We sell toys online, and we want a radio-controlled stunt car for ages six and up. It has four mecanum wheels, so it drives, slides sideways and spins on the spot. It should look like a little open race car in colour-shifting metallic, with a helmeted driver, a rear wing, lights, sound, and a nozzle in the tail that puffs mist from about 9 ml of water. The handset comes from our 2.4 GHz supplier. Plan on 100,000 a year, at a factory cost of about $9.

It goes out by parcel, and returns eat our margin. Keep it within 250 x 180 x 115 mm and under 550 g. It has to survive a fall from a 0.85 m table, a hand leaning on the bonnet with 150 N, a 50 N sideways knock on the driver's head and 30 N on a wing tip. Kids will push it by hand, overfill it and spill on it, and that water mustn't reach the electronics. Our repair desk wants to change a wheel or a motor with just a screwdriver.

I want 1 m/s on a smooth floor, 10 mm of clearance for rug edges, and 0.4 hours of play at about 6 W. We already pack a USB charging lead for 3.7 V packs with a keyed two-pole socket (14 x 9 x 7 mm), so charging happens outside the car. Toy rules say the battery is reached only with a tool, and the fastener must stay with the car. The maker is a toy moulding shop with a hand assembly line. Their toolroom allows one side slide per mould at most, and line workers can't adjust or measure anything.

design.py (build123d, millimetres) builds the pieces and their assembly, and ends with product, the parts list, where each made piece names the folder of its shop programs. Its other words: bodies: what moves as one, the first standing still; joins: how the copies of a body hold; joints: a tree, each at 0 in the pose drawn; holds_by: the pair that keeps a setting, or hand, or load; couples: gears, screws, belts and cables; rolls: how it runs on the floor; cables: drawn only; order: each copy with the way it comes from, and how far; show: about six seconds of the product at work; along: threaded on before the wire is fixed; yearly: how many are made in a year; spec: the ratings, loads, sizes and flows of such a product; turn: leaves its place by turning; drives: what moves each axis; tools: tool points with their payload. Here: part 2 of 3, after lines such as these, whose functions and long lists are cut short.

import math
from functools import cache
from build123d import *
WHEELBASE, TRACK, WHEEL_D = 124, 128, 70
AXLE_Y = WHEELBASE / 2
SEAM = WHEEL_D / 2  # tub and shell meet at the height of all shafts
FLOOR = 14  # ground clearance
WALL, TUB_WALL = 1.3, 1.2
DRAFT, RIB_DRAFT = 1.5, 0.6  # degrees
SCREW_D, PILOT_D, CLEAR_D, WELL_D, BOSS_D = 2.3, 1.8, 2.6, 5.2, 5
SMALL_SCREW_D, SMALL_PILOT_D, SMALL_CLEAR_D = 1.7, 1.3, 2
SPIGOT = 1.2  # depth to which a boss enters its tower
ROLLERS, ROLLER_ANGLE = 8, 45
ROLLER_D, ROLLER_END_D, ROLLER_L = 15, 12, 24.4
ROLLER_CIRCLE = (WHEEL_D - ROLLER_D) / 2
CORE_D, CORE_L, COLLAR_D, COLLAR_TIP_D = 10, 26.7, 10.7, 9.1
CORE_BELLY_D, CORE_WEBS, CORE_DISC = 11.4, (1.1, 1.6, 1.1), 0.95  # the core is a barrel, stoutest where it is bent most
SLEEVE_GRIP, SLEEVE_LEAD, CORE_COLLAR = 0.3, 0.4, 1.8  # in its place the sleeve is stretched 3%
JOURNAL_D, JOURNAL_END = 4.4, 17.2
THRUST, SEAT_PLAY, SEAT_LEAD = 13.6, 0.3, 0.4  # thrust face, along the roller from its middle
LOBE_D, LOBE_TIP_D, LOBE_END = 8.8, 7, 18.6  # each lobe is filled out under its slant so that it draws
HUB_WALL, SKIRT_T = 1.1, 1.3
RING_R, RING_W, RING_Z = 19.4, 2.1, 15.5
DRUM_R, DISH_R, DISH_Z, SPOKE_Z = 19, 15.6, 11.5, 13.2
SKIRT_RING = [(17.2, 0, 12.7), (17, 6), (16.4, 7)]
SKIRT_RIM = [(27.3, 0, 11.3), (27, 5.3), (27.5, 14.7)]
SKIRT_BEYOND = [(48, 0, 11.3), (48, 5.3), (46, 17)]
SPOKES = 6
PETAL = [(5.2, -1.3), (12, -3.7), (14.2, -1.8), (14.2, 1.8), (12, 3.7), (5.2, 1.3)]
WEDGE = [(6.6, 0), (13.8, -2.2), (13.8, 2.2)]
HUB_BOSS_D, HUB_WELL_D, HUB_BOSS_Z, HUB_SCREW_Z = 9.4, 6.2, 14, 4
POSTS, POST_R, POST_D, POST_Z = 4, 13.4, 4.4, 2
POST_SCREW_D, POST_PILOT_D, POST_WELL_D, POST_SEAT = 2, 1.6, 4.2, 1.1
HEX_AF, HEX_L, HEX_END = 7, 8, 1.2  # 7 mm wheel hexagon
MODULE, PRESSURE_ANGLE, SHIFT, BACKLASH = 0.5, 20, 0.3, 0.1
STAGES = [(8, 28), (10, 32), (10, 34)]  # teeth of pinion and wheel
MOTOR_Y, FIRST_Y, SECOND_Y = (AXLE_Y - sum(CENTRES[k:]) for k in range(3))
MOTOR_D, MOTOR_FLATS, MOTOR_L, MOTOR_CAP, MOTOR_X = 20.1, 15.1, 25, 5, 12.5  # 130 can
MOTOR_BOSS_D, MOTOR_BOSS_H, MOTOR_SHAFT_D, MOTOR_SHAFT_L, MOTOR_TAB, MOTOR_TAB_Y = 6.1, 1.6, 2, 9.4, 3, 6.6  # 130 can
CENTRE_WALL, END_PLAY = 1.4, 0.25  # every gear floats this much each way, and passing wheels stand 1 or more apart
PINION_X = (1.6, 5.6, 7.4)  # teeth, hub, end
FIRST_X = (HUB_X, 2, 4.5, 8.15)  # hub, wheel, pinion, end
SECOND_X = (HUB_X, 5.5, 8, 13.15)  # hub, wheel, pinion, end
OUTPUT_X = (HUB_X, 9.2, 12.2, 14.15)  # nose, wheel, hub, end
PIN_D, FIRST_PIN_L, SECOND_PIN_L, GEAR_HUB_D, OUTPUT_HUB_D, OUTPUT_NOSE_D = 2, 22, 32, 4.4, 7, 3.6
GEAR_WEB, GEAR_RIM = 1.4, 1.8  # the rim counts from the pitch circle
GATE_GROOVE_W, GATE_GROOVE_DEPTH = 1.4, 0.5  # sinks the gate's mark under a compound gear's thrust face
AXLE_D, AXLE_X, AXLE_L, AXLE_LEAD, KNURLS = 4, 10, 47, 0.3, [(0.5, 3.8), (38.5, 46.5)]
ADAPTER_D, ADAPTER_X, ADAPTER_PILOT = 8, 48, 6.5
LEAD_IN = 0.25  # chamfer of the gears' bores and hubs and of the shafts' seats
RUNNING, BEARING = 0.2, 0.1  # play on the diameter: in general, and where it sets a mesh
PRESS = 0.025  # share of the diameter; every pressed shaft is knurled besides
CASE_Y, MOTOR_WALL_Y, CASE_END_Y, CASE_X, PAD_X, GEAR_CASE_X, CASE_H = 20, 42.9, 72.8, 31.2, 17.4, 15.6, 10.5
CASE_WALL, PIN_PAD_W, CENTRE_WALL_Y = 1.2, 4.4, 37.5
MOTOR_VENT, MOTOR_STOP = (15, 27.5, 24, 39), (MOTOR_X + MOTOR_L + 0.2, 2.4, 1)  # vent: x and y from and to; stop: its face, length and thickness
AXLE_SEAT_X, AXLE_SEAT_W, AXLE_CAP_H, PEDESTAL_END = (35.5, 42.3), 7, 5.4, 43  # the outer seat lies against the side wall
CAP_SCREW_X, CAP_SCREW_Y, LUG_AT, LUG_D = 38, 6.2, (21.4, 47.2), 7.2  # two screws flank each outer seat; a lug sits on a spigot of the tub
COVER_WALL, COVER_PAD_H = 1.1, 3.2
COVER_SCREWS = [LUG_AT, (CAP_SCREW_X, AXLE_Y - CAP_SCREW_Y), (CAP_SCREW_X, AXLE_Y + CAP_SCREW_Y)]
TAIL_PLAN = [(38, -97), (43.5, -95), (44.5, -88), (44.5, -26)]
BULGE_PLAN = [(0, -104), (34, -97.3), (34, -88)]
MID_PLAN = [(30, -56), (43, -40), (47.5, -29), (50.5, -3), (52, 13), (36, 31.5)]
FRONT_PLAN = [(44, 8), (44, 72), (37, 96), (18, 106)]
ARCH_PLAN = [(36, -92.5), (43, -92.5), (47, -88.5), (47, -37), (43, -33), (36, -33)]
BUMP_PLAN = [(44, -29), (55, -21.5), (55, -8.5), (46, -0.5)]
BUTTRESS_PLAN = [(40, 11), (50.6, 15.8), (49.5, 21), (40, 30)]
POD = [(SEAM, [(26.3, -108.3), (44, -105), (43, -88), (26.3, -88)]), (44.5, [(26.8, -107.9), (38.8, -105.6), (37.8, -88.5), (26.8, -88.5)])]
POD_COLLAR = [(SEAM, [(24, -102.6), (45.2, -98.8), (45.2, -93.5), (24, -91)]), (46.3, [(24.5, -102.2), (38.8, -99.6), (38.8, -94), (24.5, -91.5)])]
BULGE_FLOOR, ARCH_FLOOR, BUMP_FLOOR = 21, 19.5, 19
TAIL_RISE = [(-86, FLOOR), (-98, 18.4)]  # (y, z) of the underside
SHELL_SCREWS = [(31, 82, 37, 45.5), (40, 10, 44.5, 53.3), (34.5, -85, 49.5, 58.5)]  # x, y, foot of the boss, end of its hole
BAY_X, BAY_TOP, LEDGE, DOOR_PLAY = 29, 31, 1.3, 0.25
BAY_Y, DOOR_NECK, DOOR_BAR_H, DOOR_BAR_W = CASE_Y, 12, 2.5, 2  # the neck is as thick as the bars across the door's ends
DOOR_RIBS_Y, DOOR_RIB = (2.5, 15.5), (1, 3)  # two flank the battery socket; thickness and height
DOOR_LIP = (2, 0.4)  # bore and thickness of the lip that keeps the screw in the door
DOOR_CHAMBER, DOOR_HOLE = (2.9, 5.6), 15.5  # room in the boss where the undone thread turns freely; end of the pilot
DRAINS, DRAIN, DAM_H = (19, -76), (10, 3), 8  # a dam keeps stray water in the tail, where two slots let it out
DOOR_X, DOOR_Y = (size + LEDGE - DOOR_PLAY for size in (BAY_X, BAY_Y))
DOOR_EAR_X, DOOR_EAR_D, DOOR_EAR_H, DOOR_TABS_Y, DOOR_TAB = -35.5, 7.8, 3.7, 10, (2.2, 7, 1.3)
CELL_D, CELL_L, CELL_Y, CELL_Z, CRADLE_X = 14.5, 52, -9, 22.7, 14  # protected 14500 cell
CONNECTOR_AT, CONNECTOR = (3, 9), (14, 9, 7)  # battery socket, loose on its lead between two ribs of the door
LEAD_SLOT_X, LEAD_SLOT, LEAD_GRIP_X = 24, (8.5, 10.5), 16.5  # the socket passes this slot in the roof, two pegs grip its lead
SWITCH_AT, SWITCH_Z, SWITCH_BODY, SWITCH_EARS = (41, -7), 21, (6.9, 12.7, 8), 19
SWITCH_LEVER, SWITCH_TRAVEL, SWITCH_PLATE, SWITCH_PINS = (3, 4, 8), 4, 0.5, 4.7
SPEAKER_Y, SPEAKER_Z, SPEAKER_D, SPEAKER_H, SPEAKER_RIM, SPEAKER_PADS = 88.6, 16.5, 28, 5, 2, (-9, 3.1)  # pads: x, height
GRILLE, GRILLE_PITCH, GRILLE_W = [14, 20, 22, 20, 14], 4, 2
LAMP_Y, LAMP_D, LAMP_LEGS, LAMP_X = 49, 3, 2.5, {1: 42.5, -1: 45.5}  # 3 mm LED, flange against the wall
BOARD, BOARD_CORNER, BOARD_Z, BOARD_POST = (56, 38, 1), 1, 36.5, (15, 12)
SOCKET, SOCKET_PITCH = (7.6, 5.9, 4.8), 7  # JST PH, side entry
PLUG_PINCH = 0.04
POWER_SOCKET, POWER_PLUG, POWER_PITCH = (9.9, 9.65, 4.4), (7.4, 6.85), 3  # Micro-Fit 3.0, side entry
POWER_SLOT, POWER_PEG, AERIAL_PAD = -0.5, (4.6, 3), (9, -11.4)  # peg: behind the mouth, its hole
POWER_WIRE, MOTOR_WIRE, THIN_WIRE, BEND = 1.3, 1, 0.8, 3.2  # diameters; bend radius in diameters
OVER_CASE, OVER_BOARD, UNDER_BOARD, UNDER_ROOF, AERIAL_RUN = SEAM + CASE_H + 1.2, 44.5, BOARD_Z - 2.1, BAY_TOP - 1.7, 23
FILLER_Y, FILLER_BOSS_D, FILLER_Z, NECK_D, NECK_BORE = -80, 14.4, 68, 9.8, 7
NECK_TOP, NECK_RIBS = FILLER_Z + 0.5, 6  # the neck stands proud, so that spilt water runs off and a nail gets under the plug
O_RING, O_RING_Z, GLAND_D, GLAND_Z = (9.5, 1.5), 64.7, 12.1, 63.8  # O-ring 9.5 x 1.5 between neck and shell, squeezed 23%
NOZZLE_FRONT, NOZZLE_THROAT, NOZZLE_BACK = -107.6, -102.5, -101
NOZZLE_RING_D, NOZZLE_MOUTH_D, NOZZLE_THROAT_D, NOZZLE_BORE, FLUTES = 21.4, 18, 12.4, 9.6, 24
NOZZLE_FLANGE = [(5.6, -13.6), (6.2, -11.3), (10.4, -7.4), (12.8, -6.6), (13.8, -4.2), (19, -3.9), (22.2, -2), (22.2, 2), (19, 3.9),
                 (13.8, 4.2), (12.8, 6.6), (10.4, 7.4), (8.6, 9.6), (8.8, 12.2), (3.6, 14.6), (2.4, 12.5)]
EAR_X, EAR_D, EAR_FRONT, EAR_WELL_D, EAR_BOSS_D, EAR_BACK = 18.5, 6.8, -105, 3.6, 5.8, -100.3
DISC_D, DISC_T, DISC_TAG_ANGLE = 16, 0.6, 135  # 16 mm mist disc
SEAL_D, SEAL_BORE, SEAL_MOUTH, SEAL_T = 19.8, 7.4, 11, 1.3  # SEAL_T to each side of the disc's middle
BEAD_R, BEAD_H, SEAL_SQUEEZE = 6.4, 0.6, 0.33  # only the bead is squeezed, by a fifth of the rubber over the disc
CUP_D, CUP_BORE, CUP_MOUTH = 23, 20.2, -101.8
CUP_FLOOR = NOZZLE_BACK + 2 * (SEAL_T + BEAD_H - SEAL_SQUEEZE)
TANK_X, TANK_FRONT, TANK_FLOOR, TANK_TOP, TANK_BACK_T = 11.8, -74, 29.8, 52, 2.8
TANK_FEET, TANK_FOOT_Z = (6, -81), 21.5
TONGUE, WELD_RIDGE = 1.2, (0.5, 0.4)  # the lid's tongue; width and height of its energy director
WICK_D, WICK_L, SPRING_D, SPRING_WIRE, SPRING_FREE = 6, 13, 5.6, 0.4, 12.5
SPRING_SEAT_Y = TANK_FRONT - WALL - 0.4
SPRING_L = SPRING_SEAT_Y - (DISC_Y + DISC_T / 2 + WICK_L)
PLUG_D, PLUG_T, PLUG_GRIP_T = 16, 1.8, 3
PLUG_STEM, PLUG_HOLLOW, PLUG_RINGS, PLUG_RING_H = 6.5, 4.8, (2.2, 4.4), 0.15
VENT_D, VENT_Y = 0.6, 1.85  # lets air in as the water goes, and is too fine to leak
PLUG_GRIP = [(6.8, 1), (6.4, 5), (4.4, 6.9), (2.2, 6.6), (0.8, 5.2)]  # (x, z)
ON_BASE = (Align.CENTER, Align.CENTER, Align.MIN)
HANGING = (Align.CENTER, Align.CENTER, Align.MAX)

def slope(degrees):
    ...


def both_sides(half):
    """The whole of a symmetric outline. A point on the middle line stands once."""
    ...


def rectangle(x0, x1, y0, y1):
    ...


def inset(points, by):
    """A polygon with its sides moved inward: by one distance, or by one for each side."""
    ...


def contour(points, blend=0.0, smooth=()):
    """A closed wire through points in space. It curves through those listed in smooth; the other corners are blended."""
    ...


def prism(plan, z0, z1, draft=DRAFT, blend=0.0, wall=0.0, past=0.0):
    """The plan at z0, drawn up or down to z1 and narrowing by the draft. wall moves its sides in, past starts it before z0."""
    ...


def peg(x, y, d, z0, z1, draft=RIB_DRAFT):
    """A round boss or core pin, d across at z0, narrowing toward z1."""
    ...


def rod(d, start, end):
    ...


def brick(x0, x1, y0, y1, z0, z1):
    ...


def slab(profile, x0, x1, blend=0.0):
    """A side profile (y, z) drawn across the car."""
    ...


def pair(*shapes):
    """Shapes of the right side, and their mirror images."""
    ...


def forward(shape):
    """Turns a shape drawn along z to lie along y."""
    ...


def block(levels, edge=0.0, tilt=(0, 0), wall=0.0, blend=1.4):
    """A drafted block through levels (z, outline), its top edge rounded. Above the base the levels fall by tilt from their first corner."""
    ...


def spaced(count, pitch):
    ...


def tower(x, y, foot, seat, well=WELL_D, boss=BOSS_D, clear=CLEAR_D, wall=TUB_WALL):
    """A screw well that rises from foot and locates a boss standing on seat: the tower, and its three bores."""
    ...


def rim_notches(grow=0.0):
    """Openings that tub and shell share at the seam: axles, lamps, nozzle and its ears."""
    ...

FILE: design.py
def make_roller_core():
    """A ribbed spool along z. At each end a coned collar spreads the sleeve as it goes on and keeps it from creeping, and a journal runs in the hub."""
    half, seat, journal = CORE_L / 2, ROLLER_L / 2 + 0.05, JOURNAL_D / 2
    bay = (CORE_L - 2 * CORE_COLLAR + CORE_DISC) / len(CORE_WEBS)
    reach = (bay - CORE_DISC - 0.1) / 2
    end = [(CORE_D / 2, seat), (COLLAR_D / 2, seat + 0.05), (COLLAR_D / 2, seat + 0.3), (COLLAR_TIP_D / 2, half - 0.1), (journal, half),
           (journal, JOURNAL_END - 0.8), (journal - 0.5, JOURNAL_END - 0.05), (0, JOURNAL_END)]
    with BuildPart() as core:
        with BuildSketch(Plane.XZ):
            with BuildLine():
                ThreePointArc((CORE_D / 2, -seat), (CORE_BELLY_D / 2, 0), (CORE_D / 2, seat))
                Polyline(*end, *[(r, -z) for r, z in reversed(end)])
            make_face()
        revolve(axis=Axis.Z)
        pockets = [forward(prism(rectangle(web / 2, CORE_D, z - reach, z + reach), way * CORE_BELLY_D / 2, way * web / 2, 1))
                   for z, web in zip(spaced(len(CORE_WEBS), bay), CORE_WEBS) for way in (1, -1)]
        add(pair(*pockets), mode=Mode.SUBTRACT)
    return core.part


def roller_plane(hand=1):
    """The first roller's frame in the hub: z along the roller toward the outer plate."""
    lean = math.radians(ROLLER_ANGLE)
    return Plane((ROLLER_CIRCLE, 0, 0), x_dir=(1, 0, 0), z_dir=(0, hand * math.sin(lean), math.cos(lean)))


def under_skirt(rim, dz=0.0):
    """The faceted solid under the skirt, out to the last of the given rings of corners, raised by dz."""
    def ring(corners):
        thrust = THRUST / math.cos(math.radians(ROLLER_ANGLE))
        return [Vector(c[0], c[1], dz + (c[2] if len(c) > 2 else thrust - c[1])).rotate(Axis.Z, 360 * k / ROLLERS) for k in range(ROLLERS)
                for c in corners]
    rings = [ring(corners) for corners in (SKIRT_RING, *rim)]
    foot = [Vector(p.X, p.Y, -20 + dz) for p in rings[-1]]
    facets = [foot, *([(0, 0, DISH_Z + dz), a, b] for a, b in zip(rings[0], rings[0][1:] + rings[0][:1]))]
    for k in range(len(foot)):
        for inner, outer in zip(rings, rings[1:]):
            facets += [[inner[k - 1], outer[k - 1], outer[k]], [inner[k - 1], outer[k], inner[k]]]
        facets.append([rings[-1][k - 1], foot[k - 1], foot[k], rings[-1][k]])
    return Solid(Shell([Face(contour(points)) for points in facets])).fix()


def skirt_room(dz=0.0):
    """All that lies under the skirt and its lobes."""
    return under_skirt([[(c[0] + 0.4, *c[1:]) for c in SKIRT_RIM], SKIRT_BEYOND], dz)


def roller_seat(grow=0.0):
    """The journal's seat, flared at its mouth, and open along the axle so that it draws from the mould."""
    def slot(s, flare=0.0):
        length = max(1.04 * (end - s), 0.05)
        r = (JOURNAL_D + SEAT_PLAY) / 2 + grow + flare + length * slope(RIB_DRAFT)
        return Wire([Edge.make_three_point_arc((r, 0, s), (0, -r, s), (-r, 0, s)), Edge.make_line((-r, 0, s), (-r, length, s)),
                     Edge.make_three_point_arc((-r, length, s), (0, length + r, s), (r, length, s)), Edge.make_line((r, length, s), (r, 0, s))])
    end = JOURNAL_END + SEAT_PLAY + grow
    return roller_plane() * Solid.make_loft([slot(THRUST - 0.6, 1.5 * SEAT_LEAD), slot(THRUST + 1.5 * SEAT_LEAD), slot(end)], ruled=True)


def round_hub(shapes):
    return [shape.rotate(Axis.Z, 360 * k / ROLLERS) for k in range(ROLLERS) for shape in shapes]


@cache
def hub_plate():
    """What both plates share: drum, ring, dish, and the skirt with its eight roller seats."""
    start = THRUST - 0.5
    sweep = (LOBE_END - start) / 2 + 0.1
    lobe = Solid.make_loft([Wire.make_ellipse(LOBE_D / 2, LOBE_D / 2 + sweep - 0.3, Plane((0, sweep - 0.3, start))),
                            Wire.make_ellipse(LOBE_TIP_D / 2 - 0.01, LOBE_TIP_D / 2, Plane.XY.offset(LOBE_END))], ruled=True)
    lobe = lobe.fillet(1.2, lobe.faces().sort_by(Axis.Z)[-1].edges())
    rib = Solid.make_loft([contour([(r, -0.7, 4), (r, 0.7, 4), (r, 0.5, top), (r, -0.5, top)])
                           for r, top in ((RING_R - 1, RING_Z - 0.3), (ROLLER_CIRCLE, SPOKE_Z))], ruled=True).rotate(Axis.Z, 22.5)
    lean = RING_Z * slope(RIB_DRAFT)
    with BuildPart() as plate:
        add(under_skirt([SKIRT_RIM], SKIRT_T))
        add(round_hub([roller_plane() * lobe, rib]))
        add(skirt_room(), mode=Mode.SUBTRACT)
        add(round_hub([roller_seat()]), mode=Mode.SUBTRACT)
        Cylinder(DRUM_R - HUB_WALL / 2, 60, mode=Mode.SUBTRACT)
        with BuildSketch(Plane.XZ):
            inner, ring = DRUM_R - HUB_WALL, RING_R - RING_W
            Polygon((0, DISH_Z - HUB_WALL), (DISH_R + 0.6, DISH_Z - HUB_WALL), (inner - lean, SPOKE_Z - HUB_WALL), (inner, 0), (DRUM_R - lean, 0),
                    (DRUM_R, SPOKE_Z - 0.3), (RING_R, SPOKE_Z), (RING_R, RING_Z - 0.4),
                    (RING_R - 0.4, RING_Z), (ring + 0.4, RING_Z), (ring, RING_Z - 0.4), (ring - 0.2, SPOKE_Z), (DISH_R, SPOKE_Z),
                    (DISH_R - 0.4, DISH_Z), (0, DISH_Z), align=None)
        revolve(axis=Axis.Z)
    return plate.part


def post_places():
    return [(POST_R * math.cos(a), POST_R * math.sin(a)) for a in (math.radians(22.5 + 360 * k / POSTS) for k in range(POSTS))]


@cache
def outer_plate():
    with BuildPart() as plate:
        add(hub_plate())
        add(peg(0, 0, 2 * DISH_R + 0.4, DISH_Z - 0.2, SPOKE_Z - 0.4, 0))
        with PolarLocations(0, SPOKES):
            add([prism(PETAL, DISH_Z, RING_Z, -8, 0.7), prism(WEDGE, DISH_Z, RING_Z, -8, 0.7).rotate(Axis.Z, 180 / SPOKES)], mode=Mode.SUBTRACT)
        add([peg(0, 0, HUB_BOSS_D, DISH_Z - 0.5, HUB_BOSS_Z, 3), peg(0, 0, HUB_BOSS_D - 0.4, DISH_Z - 0.5, HEX_END + HUB_WALL)])
        add([peg(x, y, POST_D - 0.2, POST_Z, DISH_Z - 0.5, -1) for x, y in post_places()])
        add([peg(x, y, POST_PILOT_D + 0.1, POST_Z - 0.5, DISH_Z - 1.2, 0.7) for x, y in post_places()], mode=Mode.SUBTRACT)
        add([peg(0, 0, HUB_WELL_D - 0.2, HUB_SCREW_Z, RING_Z, -RIB_DRAFT), peg(0, 0, CLEAR_D, 0, HUB_SCREW_Z + 1, 0)], mode=Mode.SUBTRACT)
    return plate.part


def hexagon(across):
    return [(across / math.sqrt(3) * math.cos(a), across / math.sqrt(3) * math.sin(a)) for a in (math.radians(60 * k) for k in range(6))]


def inner_plate_wells():
    """Screw towers of the inner plate, which lies turned over about x: a list of the towers, and one of all their bores."""
    flip = lambda shape: shape.rotate(Axis.X, 180)
    towers = [tower(x, y, -DISH_Z, POST_Z, POST_WELL_D, POST_D - 0.2, POST_SCREW_D + 0.3, POST_SEAT) for x, y in post_places()]
    mouths = [peg(x, -y, POST_WELL_D + 0.3, DISH_Z, RING_Z, -3) for x, y in post_places()]
    return [flip(outer) for outer, _ in towers], [flip(bore) for _, bores in towers for bore in bores] + mouths


def hex_socket():
    return [prism(hexagon(HEX_AF + RUNNING), -HEX_END, HEX_L - HEX_END, -RIB_DRAFT), peg(0, 0, ADAPTER_D + 0.6, HEX_L - HEX_END - 0.2, RING_Z, -2),
            peg(0, 0, CLEAR_D, -5, 0, 0)]


@cache
def inner_plate():
    towers, bores = inner_plate_wells()
    with BuildPart() as plate:
        add(hub_plate())
        add([*towers, peg(0, 0, ADAPTER_D + 3.2, DISH_Z - 0.5, -HEX_END - HUB_WALL, 1.5)])
        add(bores + hex_socket(), mode=Mode.SUBTRACT)
    return plate.part


def other_hand(plate):
    with BuildPart() as mirrored:
        add(plate.mirror(Plane.XZ))
    return mirrored.part


def make_outer_plate_a():
    return outer_plate()


def make_outer_plate_b():
    return other_hand(outer_plate())


def make_inner_plate_a():
    return inner_plate()


def make_inner_plate_b():
    return other_hand(inner_plate())


# ---------------------------------------------------------------- Drive: each piece along z, which counts from the middle of the car
def teeth(count, shift):
    """The face of an involute spur gear. On +x a pinion has a tooth and a wheel a gap."""
    alpha, pitch = math.radians(PRESSURE_ANGLE), MODULE * count / 2
    addendum, dedendum = (1, 1.25) if count >= 10 else (0.9, 1.2)  # with fewer teeth the tips would be pointed
    base, tip, root = pitch * math.cos(alpha), pitch + MODULE * (shift + addendum), pitch + MODULE * (shift - dedendum)
    involute = lambda angle: math.tan(angle) - angle
    half = lambda r: (MODULE * (math.pi / 2 + 2 * shift * math.tan(alpha)) - BACKLASH / 2) / (2 * pitch) + involute(alpha) - involute(math.acos(min(base / r, 1)))
    low = max(base, root)
    radii = [low + (tip - low) * f for f in (0, 0.15, 0.5, 1)]
    edges = []
    for k in range(count):
        at = lambda r, angle: (r * math.cos(angle + 2 * math.pi * k / count), r * math.sin(angle + 2 * math.pi * k / count))
        gap = 2 * math.pi / count - half(low)
        edges += [Edge.make_spline([at(r, -half(r)) for r in radii]), Edge.make_line(at(tip, -half(tip)), at(tip, half(tip))),
                  Edge.make_spline([at(r, half(r)) for r in radii[::-1]])]
        floor = [at(low, half(low)), *([at(root, half(low) * 1.1), at(root, gap - half(low) * 0.1)] if root < low else []), at(low, gap)]
        edges += [Edge.make_line(a, b) for a, b in zip(floor, floor[1:])]
    return Face(Wire(edges)).rotate(Axis.Z, 0 if shift > 0 else 180 / count)


def gear_recess(count, hub_d, face, back):
    """Thins a wheel to a web between its hub and its rim."""
    return peg(0, 0, MODULE * count - 2 * GEAR_RIM, face, back - GEAR_WEB, 5) - peg(0, 0, hub_d + 0.2, face, back, -5)


def make_pinion():
    """A plain hub carries the press fit, and the blind bore's floor sets the pinion's place on the shaft."""
    start, hub, end = PINION_X
    with BuildPart() as pinion:
        with BuildSketch(Plane.XY.offset(start)):
            add(teeth(STAGES[0][0], SHIFT))
        extrude(amount=hub - start)
        add(peg(0, 0, GEAR_HUB_D, hub, end))
        with Locations((0, 0, end)):
            CounterSinkHole(MOTOR_SHAFT_D * (1 - PRESS) / 2, MOTOR_SHAFT_D / 2 + LEAD_IN, end - (MOTOR_X - MOTOR_SHAFT_L), 90)
    return pinion.part


def compound_gear(stage, places):
    """The wheel of one stage and the pinion of the next, free on a pin."""
    hub, wheel, pinion, end = places
    with BuildPart() as gear:
        with BuildSketch(Plane.XY.offset(wheel)):
            add(teeth(STAGES[stage][1], -SHIFT))
        extrude(amount=pinion - wheel)
        with BuildSketch(Plane.XY.offset(pinion)):
            add(teeth(STAGES[stage + 1][0], SHIFT))
        extrude(amount=end - pinion)
        add(peg(0, 0, GEAR_HUB_D, wheel, hub))
        chamfer(gear.edges().group_by(Axis.Z)[0], LEAD_IN)
        add(gear_recess(STAGES[stage][1], GEAR_HUB_D, wheel, pinion), mode=Mode.SUBTRACT)
        with Locations((0, 0, end)):
            CounterSinkHole((PIN_D + BEARING) / 2, (PIN_D + BEARING) / 2 + LEAD_IN, counter_sink_angle=90)
        with BuildSketch(Plane.XY.offset(end)):
            Rectangle(MODULE * STAGES[stage + 1][0], GATE_GROOVE_W, align=(Align.MIN, Align.CENTER))
        extrude(amount=-GATE_GROOVE_DEPTH, mode=Mode.SUBTRACT)
    return gear.part


def make_first_gear():
    return compound_gear(0, FIRST_X)


def make_second_gear():
    return compound_gear(1, SECOND_X)

def make_output_gear():
    """The axle bottoms in its bore. The nose takes the wheel's inward thrust to the centre wall, and the hub the outward thrust to the side wall."""
    nose, wheel, hub, end = OUTPUT_X
    with BuildPart() as gear:
        with BuildSketch(Plane.XY.offset(wheel)):
            add(teeth(STAGES[2][1], -SHIFT))
        extrude(amount=hub - wheel)
        add([peg(0, 0, OUTPUT_HUB_D, hub, end), peg(0, 0, OUTPUT_NOSE_D, wheel, nose)])
        chamfer(gear.edges().group_by(Axis.Z)[0] + gear.edges().group_by(Axis.Z)[-1], LEAD_IN)
        add(gear_recess(STAGES[2][1], OUTPUT_HUB_D, wheel, hub), mode=Mode.SUBTRACT)
        with Locations((0, 0, end)):
            CounterSinkHole(AXLE_D * (1 - PRESS) / 2, AXLE_D / 2 + LEAD_IN, end - AXLE_X, 90)
        add(peg(0, 0, OUTPUT_NOSE_D / 2, nose - 0.1, nose + 0.3, 30), mode=Mode.SUBTRACT)  # sinks the gate's mark under the thrust face
    return gear.part


def pin(d, length, lead):
    with BuildPart() as part:
        Cylinder(d / 2, length, align=ON_BASE)
        chamfer(part.edges().filter_by(GeomType.CIRCLE), lead)
    return part.part


def make_half_axle():
    """Hardened, and diamond-knurled where output gear and adapter are pressed on; the knurls are drawn plain."""
    return pin(AXLE_D, AXLE_L, AXLE_LEAD)


def make_adapter():
    """Pressed on the half-axle; its hexagon drives the wheel and takes the wheel's screw."""
    end = TRACK / 2 + HEX_END
    with BuildPart() as adapter:
        add(peg(0, 0, ADAPTER_D + 0.2, end - HEX_L, ADAPTER_X))
        add(prism(hexagon(HEX_AF + 2 * HEX_L * slope(RIB_DRAFT)), end - HEX_L, end, RIB_DRAFT, 0.3))
        chamfer(adapter.faces().sort_by(Axis.Z)[-1].edges(), 0.2)
        with Locations(Plane((0, 0, ADAPTER_X), z_dir=(0, 0, -1))):
            CounterSinkHole(AXLE_D * (1 - PRESS) / 2, AXLE_D / 2 + LEAD_IN, AXLE_X + AXLE_L - ADAPTER_X, 90)
        with Locations((0, 0, end)):
            Hole(PILOT_D / 2, ADAPTER_PILOT)
    return adapter.part


def motor_can(grow, z0, z1):
    with BuildPart() as can:
        with BuildSketch(Plane.XY.offset(z0)):
            Circle((MOTOR_D + grow) / 2)
            Rectangle(MOTOR_D + 2, MOTOR_FLATS + grow, mode=Mode.INTERSECT)
        extrude(amount=z1 - z0)
    return can.part


def make_motor():
    back = MOTOR_X + MOTOR_L
    with BuildPart() as motor:
        add(motor_can(0, MOTOR_X, back - MOTOR_CAP))
        fillet(motor.faces().sort_by(Axis.Z)[0].edges(), 0.9)
        add(motor_can(-1, back - MOTOR_CAP, back))  # end cap
        add(peg(0, 0, MOTOR_BOSS_D, MOTOR_X - MOTOR_BOSS_H, back + MOTOR_TAB / 2, 0))
        add(peg(0, 0, MOTOR_SHAFT_D + 0.04, 0, MOTOR_X + 2.6, 0), mode=Mode.SUBTRACT)
        with Locations((-MOTOR_TAB_Y, 0, back), (MOTOR_TAB_Y, 0, back)):
            Box(0.4, 2, MOTOR_TAB, align=ON_BASE)  # terminals, plus on +x
    return motor.part


def make_motor_shaft():
    with BuildPart() as shaft:
        add(peg(0, 0, MOTOR_SHAFT_D, MOTOR_X - MOTOR_SHAFT_L, MOTOR_X + 2.5, 0))
        chamfer(shaft.edges().group_by(Axis.Z)[0], 0.2)
    return shaft.part


def across(y, side=1):
    """The frame of a shaft at the seam: z outward to that side, x forward."""
    return Plane((0, y, SEAM), x_dir=(0, 1, 0), z_dir=(side, 0, 0))


def case_body(z, draft):
    """The front gear case with the pads round the second pin and the axles, from the seam down or up to z."""
    pads = [(x, y + way * wide / 2) for y, wide in ((SECOND_Y, PIN_PAD_W), (AXLE_Y, AXLE_SEAT_W))
            for x, way in ((GEAR_CASE_X, -1), (PAD_X, -1), (PAD_X, 1), (GEAR_CASE_X, 1))]
    plan = [(CASE_X, CASE_Y), (CASE_X, MOTOR_WALL_Y), (GEAR_CASE_X, MOTOR_WALL_Y), *pads, (GEAR_CASE_X, CASE_END_Y)]
    return prism(both_sides(plan), SEAM, z, draft)


def case_rooms(z):
    """Its rooms. A wall stands at each end of every gear; the motors lie open to the air."""
    back, front, nose = CASE_Y + CASE_WALL, CASE_END_Y - CASE_WALL, MOTOR_X - MOTOR_BOSS_H
    first, second, output = (places[-1] + END_PLAY for places in (FIRST_X, SECOND_X, OUTPUT_X))
    half, can, cradle = PIN_PAD_W / 2, MOTOR_X - 0.1, CASE_X - CASE_WALL
    gears = [(nose, back), (nose, FIRST_Y - half), (first, FIRST_Y - half), (first, MOTOR_WALL_Y - 0.8), (first + 0.8, MOTOR_WALL_Y),
             (output, MOTOR_WALL_Y), (output, SECOND_Y - half), (second, SECOND_Y - half), (second, SECOND_Y + half), (output, SECOND_Y + half),
             (output, front), (CENTRE_WALL / 2, front), (CENTRE_WALL / 2, CENTRE_WALL_Y)]
    beyond, within = MOTOR_WALL_Y + 0.5, MOTOR_WALL_Y - CASE_WALL
    motor = [(can, back), (cradle, back), (cradle, beyond), (PAD_X, beyond), (PAD_X, within), (can, within)]
    return [prism(both_sides(gears), SEAM, z, RIB_DRAFT, past=0.5), *pair(prism(motor, SEAM, z, RIB_DRAFT, past=0.5))]


def shaft_seat(d, y, x0, x1):
    """A round seat across the car, its lips chamfered where the seam halves it."""
    lips = both_sides([(d / 2 - LEAD_IN, -2 * LEAD_IN), (d / 2 + LEAD_IN, 0), (d / 2 - LEAD_IN, 2 * LEAD_IN)])
    return rod(d, (x0, y, SEAM), (x1, y, SEAM)).fuse(slab([(y + dy, SEAM + dz) for dy, dz in lips], x0, x1))


def case_seats():
    """Seats of motors, pins and axles. Those of the pins are blind."""
    right = [across(MOTOR_Y) * motor_can(BEARING, CASE_X - CASE_WALL - 1, CASE_X + 1),
             shaft_seat(MOTOR_BOSS_D + BEARING, MOTOR_Y, MOTOR_X - MOTOR_BOSS_H - 1, MOTOR_X + 1),
             shaft_seat(AXLE_D + BEARING, AXLE_Y, OUTPUT_X[-1], AXLE_SEAT_X[1] + 0.3)]
    return pair(*right) + [shaft_seat(PIN_D + 0.02, y, -length / 2 - END_PLAY, length / 2 + END_PLAY)
                           for y, length in ((FIRST_Y, FIRST_PIN_L), (SECOND_Y, SECOND_PIN_L))]


def cover_rooms():
    """The case's rooms, the channel over each axle, and the sockets for the tub's spigots."""
    half = AXLE_SEAT_W / 2 - COVER_WALL
    channel = prism(rectangle(PAD_X, AXLE_SEAT_X[0], AXLE_Y - half, AXLE_Y + half), SEAM, SEAM + AXLE_CAP_H - COVER_WALL, past=0.5)
    socket = peg(*LUG_AT, BOSS_D + BEARING, SEAM - 0.5, SEAM + SPIGOT + RUNNING)
    return [*case_rooms(SEAM + CASE_H - COVER_WALL), *pair(channel, socket)]


def make_gear_cover():
    """Closes one gear case, and is the upper half of the seats of two motors, two pins and two axles."""
    (x, y), (start, end), pad = LUG_AT, AXLE_SEAT_X, SEAM + COVER_PAD_H
    half, reach = AXLE_SEAT_W / 2 - 0.1, CAP_SCREW_Y + BOSS_D / 2 + 0.2
    with BuildPart() as cover:
        add(case_body(SEAM + CASE_H, RIB_DRAFT))
        # over each axle an arm, whose end is the cap of the outer seat; beside each motor a lug
        add(pair(prism(rectangle(PAD_X - 1, end, AXLE_Y - half, AXLE_Y + half), SEAM, SEAM + AXLE_CAP_H),
                 prism(rectangle(start - 0.3, end - 0.3, AXLE_Y - reach, AXLE_Y + reach), SEAM, pad, blend=2),
                 peg(x, y, LUG_D, SEAM, pad), prism(rectangle(GEAR_CASE_X - 0.8, x, y - BOSS_D / 2, y + BOSS_D / 2), SEAM, pad)))
        vent = prism(rectangle(*MOTOR_VENT), SEAM + CASE_H - 2, SEAM + CASE_H + 1, -DRAFT, 2)
        add([*cover_rooms(), *case_seats(), *pair(vent)], mode=Mode.SUBTRACT)
        with Locations(*[(*at, pad) for at in both_sides(COVER_SCREWS)]):
            Hole(CLEAR_D / 2)
    return cover.part


# ---------------------------------------------------------------- Tub and door
def both_ends(shapes):
    return [*shapes, *(shape.rotate(Axis.Z, 180) for shape in shapes)]


@cache
def tub_body(wall=0.0):
    """The tub as a solid; with wall, the room that far inside it."""
    down = lambda plan, z, blend=1.2: prism(plan, SEAM, z + wall, blend=blend, wall=wall, past=wall / 2)
    (y0, z0), (y1, z1) = TAIL_RISE
    with BuildPart() as body:
        add([down(both_sides(plan), FLOOR) for plan in (TAIL_PLAN, MID_PLAN, FRONT_PLAN)] + pair(down(BUTTRESS_PLAN, FLOOR, 1.4)))
        add(slab([(2 * y0 - y1, 2 * z0 - z1 + wall), (y1, z1 + wall), (y1, 0)], -60, 60), mode=Mode.SUBTRACT)
        pods = [block(levels, edge, wall=wall, blend=blend).mirror(Plane.XY.offset(SEAM))
                for levels, edge, blend in ((POD, 1.2, 2), (POD_COLLAR, 0.7, 1.4))]
        add([down(both_sides(BULGE_PLAN), BULGE_FLOOR, 0.6), *pair(down(ARCH_PLAN, ARCH_FLOOR, 0), down(BUMP_PLAN, BUMP_FLOOR, 1.4), *pods)])
    return body.part


def door_neck():
    """The plan of the neck between the door and its ear."""
    half = [(DOOR_EAR_X, DOOR_EAR_D / 2 - 0.4), (-DOOR_X, DOOR_NECK / 2), (1 - BAY_X, DOOR_NECK / 2)]
    return half + [(x, -y) for x, y in reversed(half)]


def bay(grow=0.0):
    """The battery bay with the door's rebate, as the room that opens downward; grow gives its walls."""
    room = inset(rectangle(-BAY_X, BAY_X, -BAY_Y, BAY_Y), -grow)
    start, rebate = FLOOR + (grow / 2 if grow else -1), FLOOR + TUB_WALL + grow
    return [prism(room, start, BAY_TOP + grow, RIB_DRAFT), prism(inset(room, -LEDGE), start, rebate, 0),
            prism(inset(door_neck(), -DOOR_PLAY - grow), start, FLOOR + DOOR_BAR_H + RUNNING + grow, RIB_DRAFT),
            peg(DOOR_EAR_X, 0, DOOR_EAR_D + 2 * (DOOR_PLAY + grow) + 0.2, start, FLOOR + DOOR_EAR_H + grow)]


def tab_windows():
    _, wide, high = DOOR_TAB
    return [brick(BAY_X - 1, BAY_X + LEDGE + 3, y - wide / 2 - 0.3, y + wide / 2 + 0.3, FLOOR + TUB_WALL, FLOOR + 2 * TUB_WALL + high)
            for y in (DOOR_TABS_Y, -DOOR_TABS_Y)]


def tower_places():
    """Where the bosses of shell and tank stand on the tub's screw wells."""
    return [(side * x, y, seat) for x, y, seat, *_ in [*SHELL_SCREWS, (*TANK_FEET, TANK_FOOT_Z)] for side in (1, -1)]


def motor_stop(root):
    """A fin runs under the motor from its cradle, and rises behind its end cap."""
    face, long, thick = MOTOR_STOP
    fin = prism(rectangle(CASE_X - 0.5, face + 1, MOTOR_Y - thick / 2, MOTOR_Y + thick / 2), SEAM - MOTOR_FLATS / 2 - 0.3, root, -RIB_DRAFT)
    post = prism(rectangle(face, face + long, MOTOR_Y - thick, MOTOR_Y + thick), SEAM - MOTOR_BOSS_D / 2 - 0.3, root, -RIB_DRAFT)
    return fin, post.chamfer(0.6, None, post.edges().group_by(Axis.Z)[-1].sort_by(Axis.X)[:1])


def pedestal_plan():
    return rectangle(AXLE_SEAT_X[0], PEDESTAL_END, AXLE_Y - AXLE_SEAT_W / 2, AXLE_Y + AXLE_SEAT_W / 2)


def case_wells(grow=0.0):
    """Core the covers' bosses and the pedestals of the outer axle seats from below."""
    return both_ends(pair(*(peg(x, y, 3.4 + 2 * grow, FLOOR - 1, SEAM - 7.5 + grow) for x, y in COVER_SCREWS),
                          prism(inset(pedestal_plan(), 0.9 - grow), FLOOR - 1, SEAM - AXLE_D + grow, RIB_DRAFT, 1)))


def switch_screws():
    return [(SWITCH_AT[0], SWITCH_AT[1] + way * SWITCH_EARS / 2) for way in (1, -1)]


def board_posts(screwed=True):
    return [(way * BOARD_POST[0], way * BOARD_POST[1] * (-1 if screwed else 1)) for way in (1, -1)]


def tub_pilots():
    pilots = both_ends(pair(*(peg(x, y, PILOT_D, SEAM + 2, SEAM - 6.2, 0) for x, y in COVER_SCREWS)))
    pilots += [peg(x, y, PILOT_D, BOARD_Z + 1, BAY_TOP + 0.9, 0) for x, y in board_posts()]
    return pilots + [peg(x, y, SMALL_PILOT_D, SWITCH_Z + 1, FLOOR + 1, 0) for x, y in switch_screws()]


def door_bores():
    wide, deep = DOOR_CHAMBER
    return [peg(DOOR_EAR_X, 0, PILOT_D, FLOOR, FLOOR + DOOR_HOLE, 0), peg(DOOR_EAR_X, 0, wide, FLOOR + DOOR_EAR_H + deep, FLOOR, -RIB_DRAFT)]


def make_tub():
    root, roof = FLOOR + TUB_WALL - 0.4, BAY_TOP + TUB_WALL
    towers = [tower(x, y, FLOOR, seat) for x, y, seat in tower_places()]
    with BuildPart() as tub:
        add(tub_body())
        add(tub_body(TUB_WALL), mode=Mode.SUBTRACT)
        # gear cases, with the pedestals of the outer axle seats and the bosses for the covers; the dam
        with BuildPart(mode=Mode.PRIVATE) as case:
            add(case_body(root, -RIB_DRAFT))
            add(case_rooms(root - 1), mode=Mode.SUBTRACT)
            spigot, (x, y), reach = peg(*LUG_AT, BOSS_D, SEAM + SPIGOT, root, -RIB_DRAFT), (CAP_SCREW_X, AXLE_Y), CAP_SCREW_Y + BOSS_D / 2
            add(pair(prism(pedestal_plan(), SEAM, root, -RIB_DRAFT),
                     prism(rectangle(x - BOSS_D / 2 + 0.1, x + BOSS_D / 2 - 0.1, y - reach, y + reach), SEAM, root, -RIB_DRAFT, 2),
                     spigot.chamfer(LEAD_IN, None, spigot.edges().group_by(Axis.Z)[-1])))
            add(case_seats(), mode=Mode.SUBTRACT)
            add(pair(*motor_stop(root)))
        dam = prism(rectangle(GEAR_CASE_X - 0.5, 50, -CASE_END_Y, 0.9 - CASE_END_Y), FLOOR + DAM_H, root, -RIB_DRAFT) & tub_body(TUB_WALL / 2)
        add([*both_ends([case.part]), *pair(dam)])
        # battery bay, with the posts for the board on its roof
        add([*bay(TUB_WALL), peg(DOOR_EAR_X, 0, BOSS_D, FLOOR + DOOR_HOLE + TUB_WALL, FLOOR + 2, -RIB_DRAFT)])
        add([peg(x, y, d, BOARD_Z, roof - 0.5, -DRAFT) for screwed, d in ((True, BOSS_D), (False, 2.4)) for x, y in board_posts(screwed)])
        # screw towers, speaker ring and switch bosses
        add([*(outer for outer, _ in towers), *(peg(x, y, 3.8, SWITCH_Z, root, -RIB_DRAFT) for x, y in switch_screws()),
             peg(0, SPEAKER_Y, SPEAKER_D + 2.8, SPEAKER_Z + 2, root, 0)])
        add([peg(0, SPEAKER_Y, SPEAKER_D + 0.2, SPEAKER_Z, SPEAKER_Z + 2.5, -DRAFT),
             peg(0, SPEAKER_Y, SPEAKER_D - 2 * SPEAKER_RIM, FLOOR + TUB_WALL, SPEAKER_Z + 1, 0)], mode=Mode.SUBTRACT)
        add([*bay(), *tab_windows(), *door_bores(), *(b for _, bores in towers for b in bores), *case_wells(), *tub_pilots(), *rim_notches()],
            mode=Mode.SUBTRACT)
        # cradle of the cell
        cradle = prism(rectangle(CRADLE_X - 0.6, CRADLE_X + 0.6, CELL_Y - CELL_D / 2 - 2, CELL_Y + CELL_D / 2 + 2), CELL_Z - 3, BAY_TOP + 0.5,
                       -RIB_DRAFT)
        add(pair(cradle - rod(CELL_D + 0.3, (0, CELL_Y, CELL_Z),
                              (BAY_X, CELL_Y, CELL_Z)) - slab([(CELL_Y + y, z) for y, z in both_sides([(CELL_D / 2 + 0.6, CELL_Z - 4), (CELL_D / 2 + 0.12, CELL_Z + 0.5)])], 0, BAY_X)))
        add(pair(prism(rectangle(CELL_L / 2 + 0.5, BAY_X + 0.5, CELL_Y - 0.6, CELL_Y + 0.6), CELL_Z - 3, BAY_TOP + 0.5, -RIB_DRAFT)))  # its end stops
        add([peg(LEAD_GRIP_X, CONNECTOR_AT[1] + way * (POWER_WIRE + 1), 2, UNDER_ROOF - POWER_WIRE, BAY_TOP + 0.5, -RIB_DRAFT) for way in (1, -1)])
        # grille, switch slot, drains and the slot for the battery leads
        with BuildSketch(Plane.XY.offset(FLOOR - 1)):
            for k, length in enumerate(GRILLE):
                with Locations((0, SPEAKER_Y + (k - (len(GRILLE) - 1) / 2) * GRILLE_PITCH)):
                    SlotOverall(length, GRILLE_W)
            with Locations(SWITCH_AT):
                RectangleRounded(SWITCH_LEVER[0] + 1, SWITCH_LEVER[1] + SWITCH_TRAVEL + 1, 0.5)
            with Locations(*both_sides([DRAINS])):
                SlotOverall(*DRAIN)
        extrude(amount=TUB_WALL + 1.5, mode=Mode.SUBTRACT)
        with BuildSketch(Plane.XY.offset(BAY_TOP - 1)):
            with Locations((LEAD_SLOT_X, CONNECTOR_AT[1])):
                RectangleRounded(*LEAD_SLOT, 1)
        extrude(amount=TUB_WALL + 2, mode=Mode.SUBTRACT)
    return tub.part


def make_battery_door():
    """Ribs carry the cell to a bar at each end. Two tabs hook over the floor; the ear has a thin lip, in which the screw's neck stays."""
    (reach, wide, high), (rib_t, rib_h), top, end = DOOR_TAB, DOOR_RIB, FLOOR + TUB_WALL, BAY_X - 0.4
    bar, span = FLOOR + DOOR_BAR_H, DOOR_RIBS_Y[-1] + rib_t
    with BuildPart() as door:
        with BuildSketch(Plane.XY.offset(FLOOR)):
            RectangleRounded(2 * DOOR_X, 2 * DOOR_Y, 0.8)
        extrude(amount=TUB_WALL)
        add([prism(door_neck(), FLOOR, bar, RIB_DRAFT), *pair(prism(rectangle(end - DOOR_BAR_W, end, -span, span), top - 0.5, bar))])
        add([prism(rectangle(0.3 - end, end - 0.3, way * y - rib_t / 2, way * y + rib_t / 2), top + rib_h, top - 0.5, -DRAFT)
             for y in DOOR_RIBS_Y for way in (1, -1)])
        with BuildSketch(*(Plane((DOOR_X, y, top), x_dir=(1, 0, 0), z_dir=(0, -1, 0)) for y in (DOOR_TABS_Y, -DOOR_TABS_Y))):
            Polygon((-3, -0.5), (0, -0.5), (0, 0.15), (reach - 0.5, 0.15), (reach, 0.5), (reach, high), (-2, high), align=None)
        extrude(amount=wide / 2, both=True)
        with BuildSketch(Plane.XY.offset(FLOOR)):
            with Locations((DOOR_EAR_X, 0)):
                Circle(DOOR_EAR_D / 2)
        extrude(amount=DOOR_EAR_H, taper=DRAFT)
        with Locations(Plane((DOOR_EAR_X, 0, FLOOR), z_dir=(0, 0, -1))):
            CounterBoreHole(CLEAR_D / 2, (WELL_D - 0.2) / 2, DOOR_EAR_H - TUB_WALL, DOOR_EAR_H - DOOR_LIP[1])
            Hole(DOOR_LIP[0] / 2)
    return door.part


# ---------------------------------------------------------------- Mist unit
def lengthwise(d, y0, y1, x=0, draft=RIB_DRAFT):
    """A round boss or bore along y at the nozzle's height, d across at y0."""
    return forward(peg(x, -SEAM, d, y0, y1, draft))


def tail_wall(out):
    """The solid inside the curved tail wall, moved outward."""
    (_, y0), (x, y1) = BULGE_PLAN[:2]
    radius = (x * x + (y1 - y0) ** 2) / (2 * (y1 - y0))
    return peg(0, y0 + radius - out, 2 * radius, 0, 70, 0)


def make_nozzle():
    mouth, throat = NOZZLE_MOUTH_D / 2, NOZZLE_THROAT_D / 2
    outline = both_sides(NOZZLE_FLANGE)
    with BuildPart() as nozzle:
        bottom = len(NOZZLE_FLANGE)
        outline.insert(bottom, (0, -14.7))
        add(Solid.extrude(Face(contour([(x, -110, SEAM + z) for x, z in outline], 0.7, [bottom])), (0, 12, 0)))
        add(tail_wall(0.1 + WALL), mode=Mode.INTERSECT)
        add(tail_wall(0.1), mode=Mode.SUBTRACT)
        add([lengthwise(NOZZLE_RING_D, NOZZLE_FRONT, BULGE_PLAN[0][1] - 0.3, draft=-8),
             lengthwise(SEAL_D, NOZZLE_BACK, BULGE_PLAN[0][1] - 0.5, draft=-RIB_DRAFT)])
        add(pair(lengthwise(EAR_D - 0.6, EAR_FRONT, EAR_FRONT + 2.2, EAR_X, -8), lengthwise(EAR_BOSS_D, EAR_BACK, EAR_FRONT + 2, EAR_X, -RIB_DRAFT)))
        cone = math.degrees(math.atan((mouth - throat) / (NOZZLE_THROAT - NOZZLE_FRONT)))
        add([lengthwise(NOZZLE_MOUTH_D, NOZZLE_FRONT, NOZZLE_THROAT, draft=cone), lengthwise(NOZZLE_BORE, NOZZLE_FRONT, NOZZLE_BACK + 1, draft=0)],
            mode=Mode.SUBTRACT)
        flute = rod(1.1, (mouth - 0.15, NOZZLE_FRONT + 0.45, SEAM), (throat + 0.45, NOZZLE_THROAT + 0.1, SEAM))
        add([flute.rotate(Axis((0, 0, SEAM), (0, 1, 0)), 360 * (k + 0.5) / FLUTES) for k in range(FLUTES)])
        add(pair(lengthwise(EAR_WELL_D, EAR_BACK - WALL, EAR_FRONT - 1, EAR_X, -1), lengthwise(SMALL_CLEAR_D, EAR_FRONT, EAR_BACK + 1, EAR_X, 0)),
            mode=Mode.SUBTRACT)
    return nozzle.part


def tank_plan():
    return rectangle(-TANK_X, TANK_X, CUP_FLOOR, TANK_FRONT)


def tank_room(wall=WALL):
    return prism(inset(tank_plan(), wall), TANK_TOP, TANK_FLOOR + wall, RIB_DRAFT, 1, past=1)


def wick_way(grow=0.0):
    return lengthwise(WICK_D + 0.3 + grow, SPRING_SEAT_Y, CUP_FLOOR - 1, draft=-0.5)


def tank_back():
    """The lean of the back plate's inner face: all that lies behind it."""
    lean = slope(RIB_DRAFT)
    return slab([(CUP_FLOOR + TANK_BACK_T + (z - TANK_FLOOR) * lean, z) for z in (0, 80)] + [(-150, 80), (-150, 0)], -60, 60)


def ear_pilots():
    return pair(lengthwise(SMALL_PILOT_D, EAR_BACK - 1, CUP_FLOOR + TANK_BACK_T + 1, EAR_X, 0))


def make_tank():
    """Open at the top; its back carries the cup for the disc and the bosses for the nozzle."""
    (foot_x, foot_y), start = TANK_FEET, CUP_FLOOR + TANK_BACK_T + 0.7
    with BuildPart() as tank:
        add(prism(rectangle(-TANK_X, TANK_X, CUP_FLOOR - 2, TANK_FRONT), TANK_TOP, TANK_FLOOR, RIB_DRAFT, 1.5) & brick(-20, 20, CUP_FLOOR, 0, 0, 80))
        plate = [lengthwise(CUP_D, start, CUP_MOUTH, draft=0.5),
                 forward(prism(rectangle(-EAR_X, EAR_X, -SEAM - 2.6, -SEAM + 2.6), start, CUP_FLOOR, 1)),
                 *pair(lengthwise(5.4, start, EAR_BACK, EAR_X))]
        add([shape & tank_back() for shape in plate])
        add(tank_room(), mode=Mode.SUBTRACT)
        # guides for wick and spring, and the feet
        arch = both_sides([(2, SEAM + 4.6), (4.6, SEAM + 2), (4.8, TANK_FLOOR + 1)])
        for y0, y1 in ((CUP_FLOOR + 0.8, CUP_FLOOR + 10), (SPRING_SEAT_Y - 4, TANK_FRONT - 0.8)):
            add(Solid.make_loft([contour([(x, y + way * (z - TANK_FLOOR) * slope(1), z) for x, z in arch]) for y, way in ((y0, 1), (y1, -1))],
                                ruled=True))
        add(pair(peg(foot_x, foot_y, BOSS_D, TANK_FOOT_Z, TANK_FLOOR + 0.5, -RIB_DRAFT)))
        notch = forward(prism(rectangle(DISC_D / 2, CUP_D, -1.6, 1.6), CUP_FLOOR - 0.6, CUP_MOUTH - 1,
                              -2).rotate(Axis.Z, -DISC_TAG_ANGLE)).moved(Location((0, 0, SEAM)))
        lead_in = lengthwise(CUP_BORE, CUP_MOUTH + 0.8, CUP_MOUTH - 0.2, draft=-25)
        add([wick_way(), lengthwise(CUP_BORE, CUP_FLOOR, CUP_MOUTH - 1, draft=-RIB_DRAFT), lead_in, notch, *ear_pilots(),
             *pair(peg(foot_x, foot_y, PILOT_D, TANK_FOOT_Z - 1, TANK_FLOOR - 0.3, 0))], mode=Mode.SUBTRACT)
    return tank.part


def make_tank_lid():
    """A tongue locates it, and the ultrasonic weld melts the ridge under its edge into the tank's rim. The neck's ribs carry the O-ring."""
    wide, high = WELD_RIDGE
    with BuildPart() as lid:
        with BuildSketch(Plane.XY.offset(TANK_TOP)) as plate:
            Polygon(*tank_plan(), align=None)
            fillet(plate.vertices(), 1.5)
        extrude(amount=WALL)
        add(prism(inset(tank_plan(), (WALL - wide) / 2), TANK_TOP, TANK_TOP - high, 30, 1.4))
        add(prism(inset(tank_plan(), (WALL + wide) / 2), TANK_TOP, TANK_TOP - high, -30, 1.1), mode=Mode.SUBTRACT)
        add(prism(inset(tank_plan(), WALL + 0.1), TANK_TOP, TANK_TOP - TONGUE, 3, 1))
        add(prism(inset(tank_plan(), WALL + 1.35), TANK_TOP, TANK_TOP - 2, -3, 0.6), mode=Mode.SUBTRACT)
        add(peg(0, FILLER_Y, NECK_D, NECK_TOP, TANK_TOP + 1, -RIB_DRAFT))
        chamfer(lid.edges().group_by(Axis.Z)[-1], 0.2)
        with Locations((0, FILLER_Y)):
            with PolarLocations(0, NECK_RIBS):
                add(prism(rectangle(NECK_BORE / 2, GLAND_D / 2 - RUNNING, -0.5, 0.5), O_RING_Z, TANK_TOP + 1, -RIB_DRAFT))
        add([peg(0, FILLER_Y, NECK_BORE, NECK_TOP, TANK_TOP - 2), peg(0, FILLER_Y, NECK_BORE + 0.6, NECK_TOP, NECK_TOP - 1, 45)], mode=Mode.SUBTRACT)
    return lid.part


def make_o_ring():
    bore, cord = O_RING
    with BuildPart() as ring:
        Torus((bore + cord) / 2, cord / 2)
    return ring.part


def make_filler_plug():
    """Origin under the flange."""
    with BuildPart() as plug:
        Cylinder(PLUG_D / 2, PLUG_T, align=ON_BASE)
        fillet(plug.edges().group_by(Axis.Z)[-1], 0.8)
        grip = Solid.extrude(Face(contour([(x, -PLUG_GRIP_T, z) for x, z in both_sides(PLUG_GRIP)], 0.9)), (0, 2 * PLUG_GRIP_T, 0))
        add(grip & prism(rectangle(-PLUG_D, PLUG_D, -PLUG_GRIP_T / 2, PLUG_GRIP_T / 2), 0, 9, 3))
        add(peg(0, 0, NECK_BORE, 0, -PLUG_STEM))
        chamfer(plug.edges().group_by(Axis.Z)[0], 0.5)
        with Locations(*[(0, 0, -depth) for depth in PLUG_RINGS]):
            Torus(NECK_BORE / 2 - PLUG_RING_H, 2 * PLUG_RING_H)  # sealing rings
        add([peg(0, 0, PLUG_HOLLOW, -PLUG_STEM, -0.3, 1), peg(0, VENT_Y, VENT_D, -1, PLUG_T + 1, 0)], mode=Mode.SUBTRACT)
    return plug.part


def make_disc_seal():
    """The disc is buttoned into its groove through the wide mouth, tail first; the beads bear on cup and nozzle."""
    groove, face = DISC_D / 2 + 0.05, DISC_T / 2
    with BuildPart() as seal:
        with BuildSketch(Plane.XZ):
            Polygon((SEAL_BORE / 2, SEAL_T), (SEAL_D / 2, SEAL_T), (SEAL_D / 2, -SEAL_T), (SEAL_MOUTH / 2, -SEAL_T), (SEAL_MOUTH / 2, -face),
                    (groove, -face), (groove, face), (SEAL_BORE / 2, face), align=None)
            with Locations((BEAD_R, SEAL_T - 0.1), (BEAD_R, 0.1 - SEAL_T)):
                Circle(BEAD_H + 0.1)
        revolve(axis=Axis.Z)
        add(brick(BEAD_R + 1, SEAL_D, -1.5, 1.5, -2 * SEAL_T, face), mode=Mode.SUBTRACT)  # way for the tail, outside the beads
    return seal.part


def make_mist_disc():
    with BuildPart() as disc:
        Cylinder(DISC_D / 2, DISC_T)
        with Locations((0, 0, DISC_T / 2)):
            Cylinder(2.6, 0.6, mode=Mode.SUBTRACT)  # the perforated steel foil lies open here
        with Locations((DISC_D / 2 + 1.5, 0, 0)):
            Box(5, 2.4, 0.08)  # foil tail with both leads
    return disc.part


def make_wick():
    return pin(WICK_D, WICK_L, 0.3)


def make_wick_spring():
    with BuildPart() as spring:
        Cylinder(SPRING_D / 2, SPRING_L, align=ON_BASE)
        Cylinder(SPRING_D / 2 - SPRING_WIRE, SPRING_L, align=ON_BASE, mode=Mode.SUBTRACT)
    return spring.part


# ---------------------------------------------------------------- Electrics and screws
def make_main_board():
    with BuildPart() as board:
        with BuildSketch():
            RectangleRounded(*BOARD[:2], BOARD_CORNER)
            with Locations(*board_posts()):
                Circle(CLEAR_D / 2, mode=Mode.SUBTRACT)
            with Locations((BOARD[0] / 2 - POWER_PEG[0], POWER_SLOT * SOCKET_PITCH)):
                Circle(POWER_PEG[1] / 2, mode=Mode.SUBTRACT)
        extrude(amount=BOARD[2])
    return board.part


def make_lead_socket():
    """JST PH side-entry socket: its mouth at x = 0, opening to +x."""
    deep, wide, high = SOCKET
    with BuildPart() as socket:
        add(brick(-deep, 0, -wide / 2, wide / 2, 0, high))
        add([brick(-5, 1, -wide / 2 + 0.5, wide / 2 - 0.5, 0.6, high - 0.7), brick(-4, 1, -0.6, 0.6, 1, high + 1)], mode=Mode.SUBTRACT)
    return socket.part


def make_lead_plug():
    _, wide, high = SOCKET
    nose = (wide - 1 + PLUG_PINCH) / 2
    with BuildPart() as plug:
        add([brick(-5, 0, -nose, nose, 0.6, high - 0.7), brick(0, 1.8, -wide / 2, wide / 2, 0.3, high - 0.3),
             brick(-3.8, 0, -0.5, 0.5, 1, high - 0.2)])
    return plug.part


def make_power_socket():
    """Micro-Fit 3.0 side-entry header: its mouth at x = 0, opening to +x."""
    deep, wide, high = POWER_SOCKET
    with BuildPart() as socket:
        add([brick(-deep, 0, -wide / 2, wide / 2, 0, high), peg(-POWER_PEG[0], 0, POWER_PEG[1] - BEARING, 0, -2.5)])
        add(brick(-7, 1, -POWER_PITCH, POWER_PITCH, 0.8, high - 0.8), mode=Mode.SUBTRACT)
    return socket.part


def make_power_plug():
    (long, wide), high = POWER_PLUG, POWER_SOCKET[2]
    nose = POWER_PITCH + PLUG_PINCH / 2
    with BuildPart() as plug:
        add([brick(-7, 0, -nose, nose, 0.8, high - 0.8), brick(0, long, -wide / 2, wide / 2, 0.2, high - 0.2)])
        add([brick(0.5, 2, -1.7, 1.7, high - 0.2, high + 1.3), brick(-4.5, long - 1, -1.7, 1.7, high + 1.3, high + 2.6)])  # latch
    return plug.part

def make_battery_socket():
    """Keyed two-pole socket: its mouth at x = 0, opening to +x; it lies on z = 0."""
    long, wide, high = CONNECTOR
    with BuildPart() as socket:
        add(brick(-long, 0, -wide / 2, wide / 2, 0, high))
        add([brick(-7, 1, -wide / 2 + 1, wide / 2 - 1, 1, high - 1), brick(-6, 1, -1, 1, 2, high + 1)], mode=Mode.SUBTRACT)
    return socket.part


def make_battery_plug():
    _, wide, high = CONNECTOR
    nose = (wide - 2 + PLUG_PINCH) / 2
    with BuildPart() as plug:
        add([brick(-7, 0, -nose, nose, 1, high - 1), brick(0, 7, -wide / 2 + 0.3, wide / 2 - 0.3, 0.3, high - 0.3), brick(-5.5, 0, -0.9, 0.9, 2, high)])
    return plug.part


def make_battery():
    return pin(CELL_D, CELL_L, 0.8)


def make_switch():
    """Its mounting plate lies on z = 0, the lever points down."""
    wide, long, high = SWITCH_BODY
    with BuildPart() as switch:
        with BuildSketch():
            RectangleRounded(wide - 1, SWITCH_EARS + 4, 1)
            with Locations((0, SWITCH_EARS / 2), (0, -SWITCH_EARS / 2)):
                Circle(SMALL_CLEAR_D / 2, mode=Mode.SUBTRACT)
        extrude(amount=SWITCH_PLATE)
        Box(wide, long, high, align=ON_BASE)
        Box(SWITCH_LEVER[0] + 0.2, SWITCH_LEVER[1] + SWITCH_TRAVEL + 0.2, 4, mode=Mode.SUBTRACT)
        with Locations(*[(0, k * SWITCH_PINS, high) for k in (-1, 0, 1)]):
            Box(0.4, 1.4, 3, align=ON_BASE)
    return switch.part


def make_switch_lever():
    """Drawn in the off position; slid forward it joins the middle pin to the front one."""
    with BuildPart() as lever:
        with Locations((0, -SWITCH_TRAVEL / 2, 1.95)):
            Box(*SWITCH_LEVER[:2], SWITCH_LEVER[2] + 1.95, align=HANGING)
    return lever.part


def make_speaker():
    """Its rim lies on z = 0, the magnet points up."""
    r, back, magnet = SPEAKER_D / 2, SPEAKER_PADS[1], SPEAKER_D / 4
    with BuildPart() as speaker:
        with BuildSketch(Plane.XZ):
            Polygon((0, 1.2), (5, 2), (r - SPEAKER_RIM, 0.6), (r - SPEAKER_RIM, 0), (r, 0), (r, 1.1), (r - 2.3, 1.1), (r - 3, back), (magnet, back),
                    (magnet, SPEAKER_H), (0, SPEAKER_H), align=None)
        revolve(axis=Axis.Z)
        with Locations((SPEAKER_PADS[0], 0, SPEAKER_PADS[1])):
            Box(3.4, 5, 0.8, align=ON_BASE)  # solder pads
    return speaker.part


def make_lamp():
    """3 mm LED: the front of its flange on z = 0, the anode on +x."""
    with BuildPart() as lamp:
        Cylinder(LAMP_D / 2, 4.2, align=ON_BASE)
        fillet(lamp.edges().group_by(Axis.Z)[-1], 1.4)
        Cylinder(1.9, 1, align=HANGING)
        with Locations((LAMP_LEGS / 2, 0, -1), (-LAMP_LEGS / 2, 0, -1)):
            Box(0.5, 0.5, 3, align=HANGING)
    return lamp.part


def make_screw(d, length, neck=None):
    """Pan-head tapping screw with a cross recess; neck gives the diameter and length of a captive one's plain shank."""
    shank = [(d / 2, -neck[1]), (neck[0] / 2, -neck[1]), (neck[0] / 2, 0)] if neck else [(d / 2, 0)]
    with BuildPart() as screw:
        with BuildSketch(Plane.XZ):
            Polygon((0, -length), (0.1 * d, -length), (d / 2, 0.8 * d - length), *shank, (0.95 * d, 0), (0.95 * d, 0.48 * d),
                    (0.63 * d, 0.83 * d), (0, 0.83 * d), align=None)
        revolve(axis=Axis.Z)
        with Locations((0, 0, 0.83 * d)):
            Box(d, 0.2 * d, d, mode=Mode.SUBTRACT)
            Box(0.2 * d, d, d, mode=Mode.SUBTRACT)
    return screw.part


# ---------------------------------------------------------------- Places
def shaft_place(y, side, end):
    """A shaft's frame in one corner; the rear gear case is the front one turned round."""
    return Location((0, 0, 0), (0, 0, 0 if end > 0 else 180)) * across(y, side * end).location


def wheel_place(side, end, back):
    """z points outward, x to the top roller."""
    a = math.radians(back)
    return Plane((side * TRACK / 2, end * AXLE_Y, SEAM), x_dir=(0, -math.sin(a), math.cos(a)), z_dir=(side, 0, 0)).location


def hand(side, end, _=0):
    """Diagonal wheels have one hand, so that the top rollers form an X."""
    return -side * end


def roller_places(corner):
    return [wheel_place(*corner) * Rot(0, 0, 360 * k / ROLLERS) * roller_plane(hand(*corner)).location for k in range(ROLLERS)]


def socket_place(side, slot):
    return Location((side * BOARD[0] / 2, slot * SOCKET_PITCH, BOARD_Z + BOARD[2]), (0, 0, 90 - 90 * side))


def pointing(at, way):
    """A frame at a point, with z that way: for a screw, the side that its head is on."""
    return Plane(at, z_dir=way).location


def lead(d, colour, *points):
    """A wire through the corners of its route, bent to a little over three diameters."""
    points = [Vector(p) for p in points]
    ways = [(b - a).normalized() for a, b in zip(points, points[1:])]
    through = [(points[0], ways[0])]
    for corner, a, b in zip(points[1:], ways, ways[1:]):
        reach = BEND * d * slope(a.get_angle(b) / 2)
        through += [(corner - a * reach, a), (corner + b * reach, b)]
    through.append((points[-1], ways[-1]))
    return {"d": d, "finish": f"{colour} plastic", "through": [["car", [round(v, 2) for v in at], [round(v, 3) for v in way]] for at, way in through]}
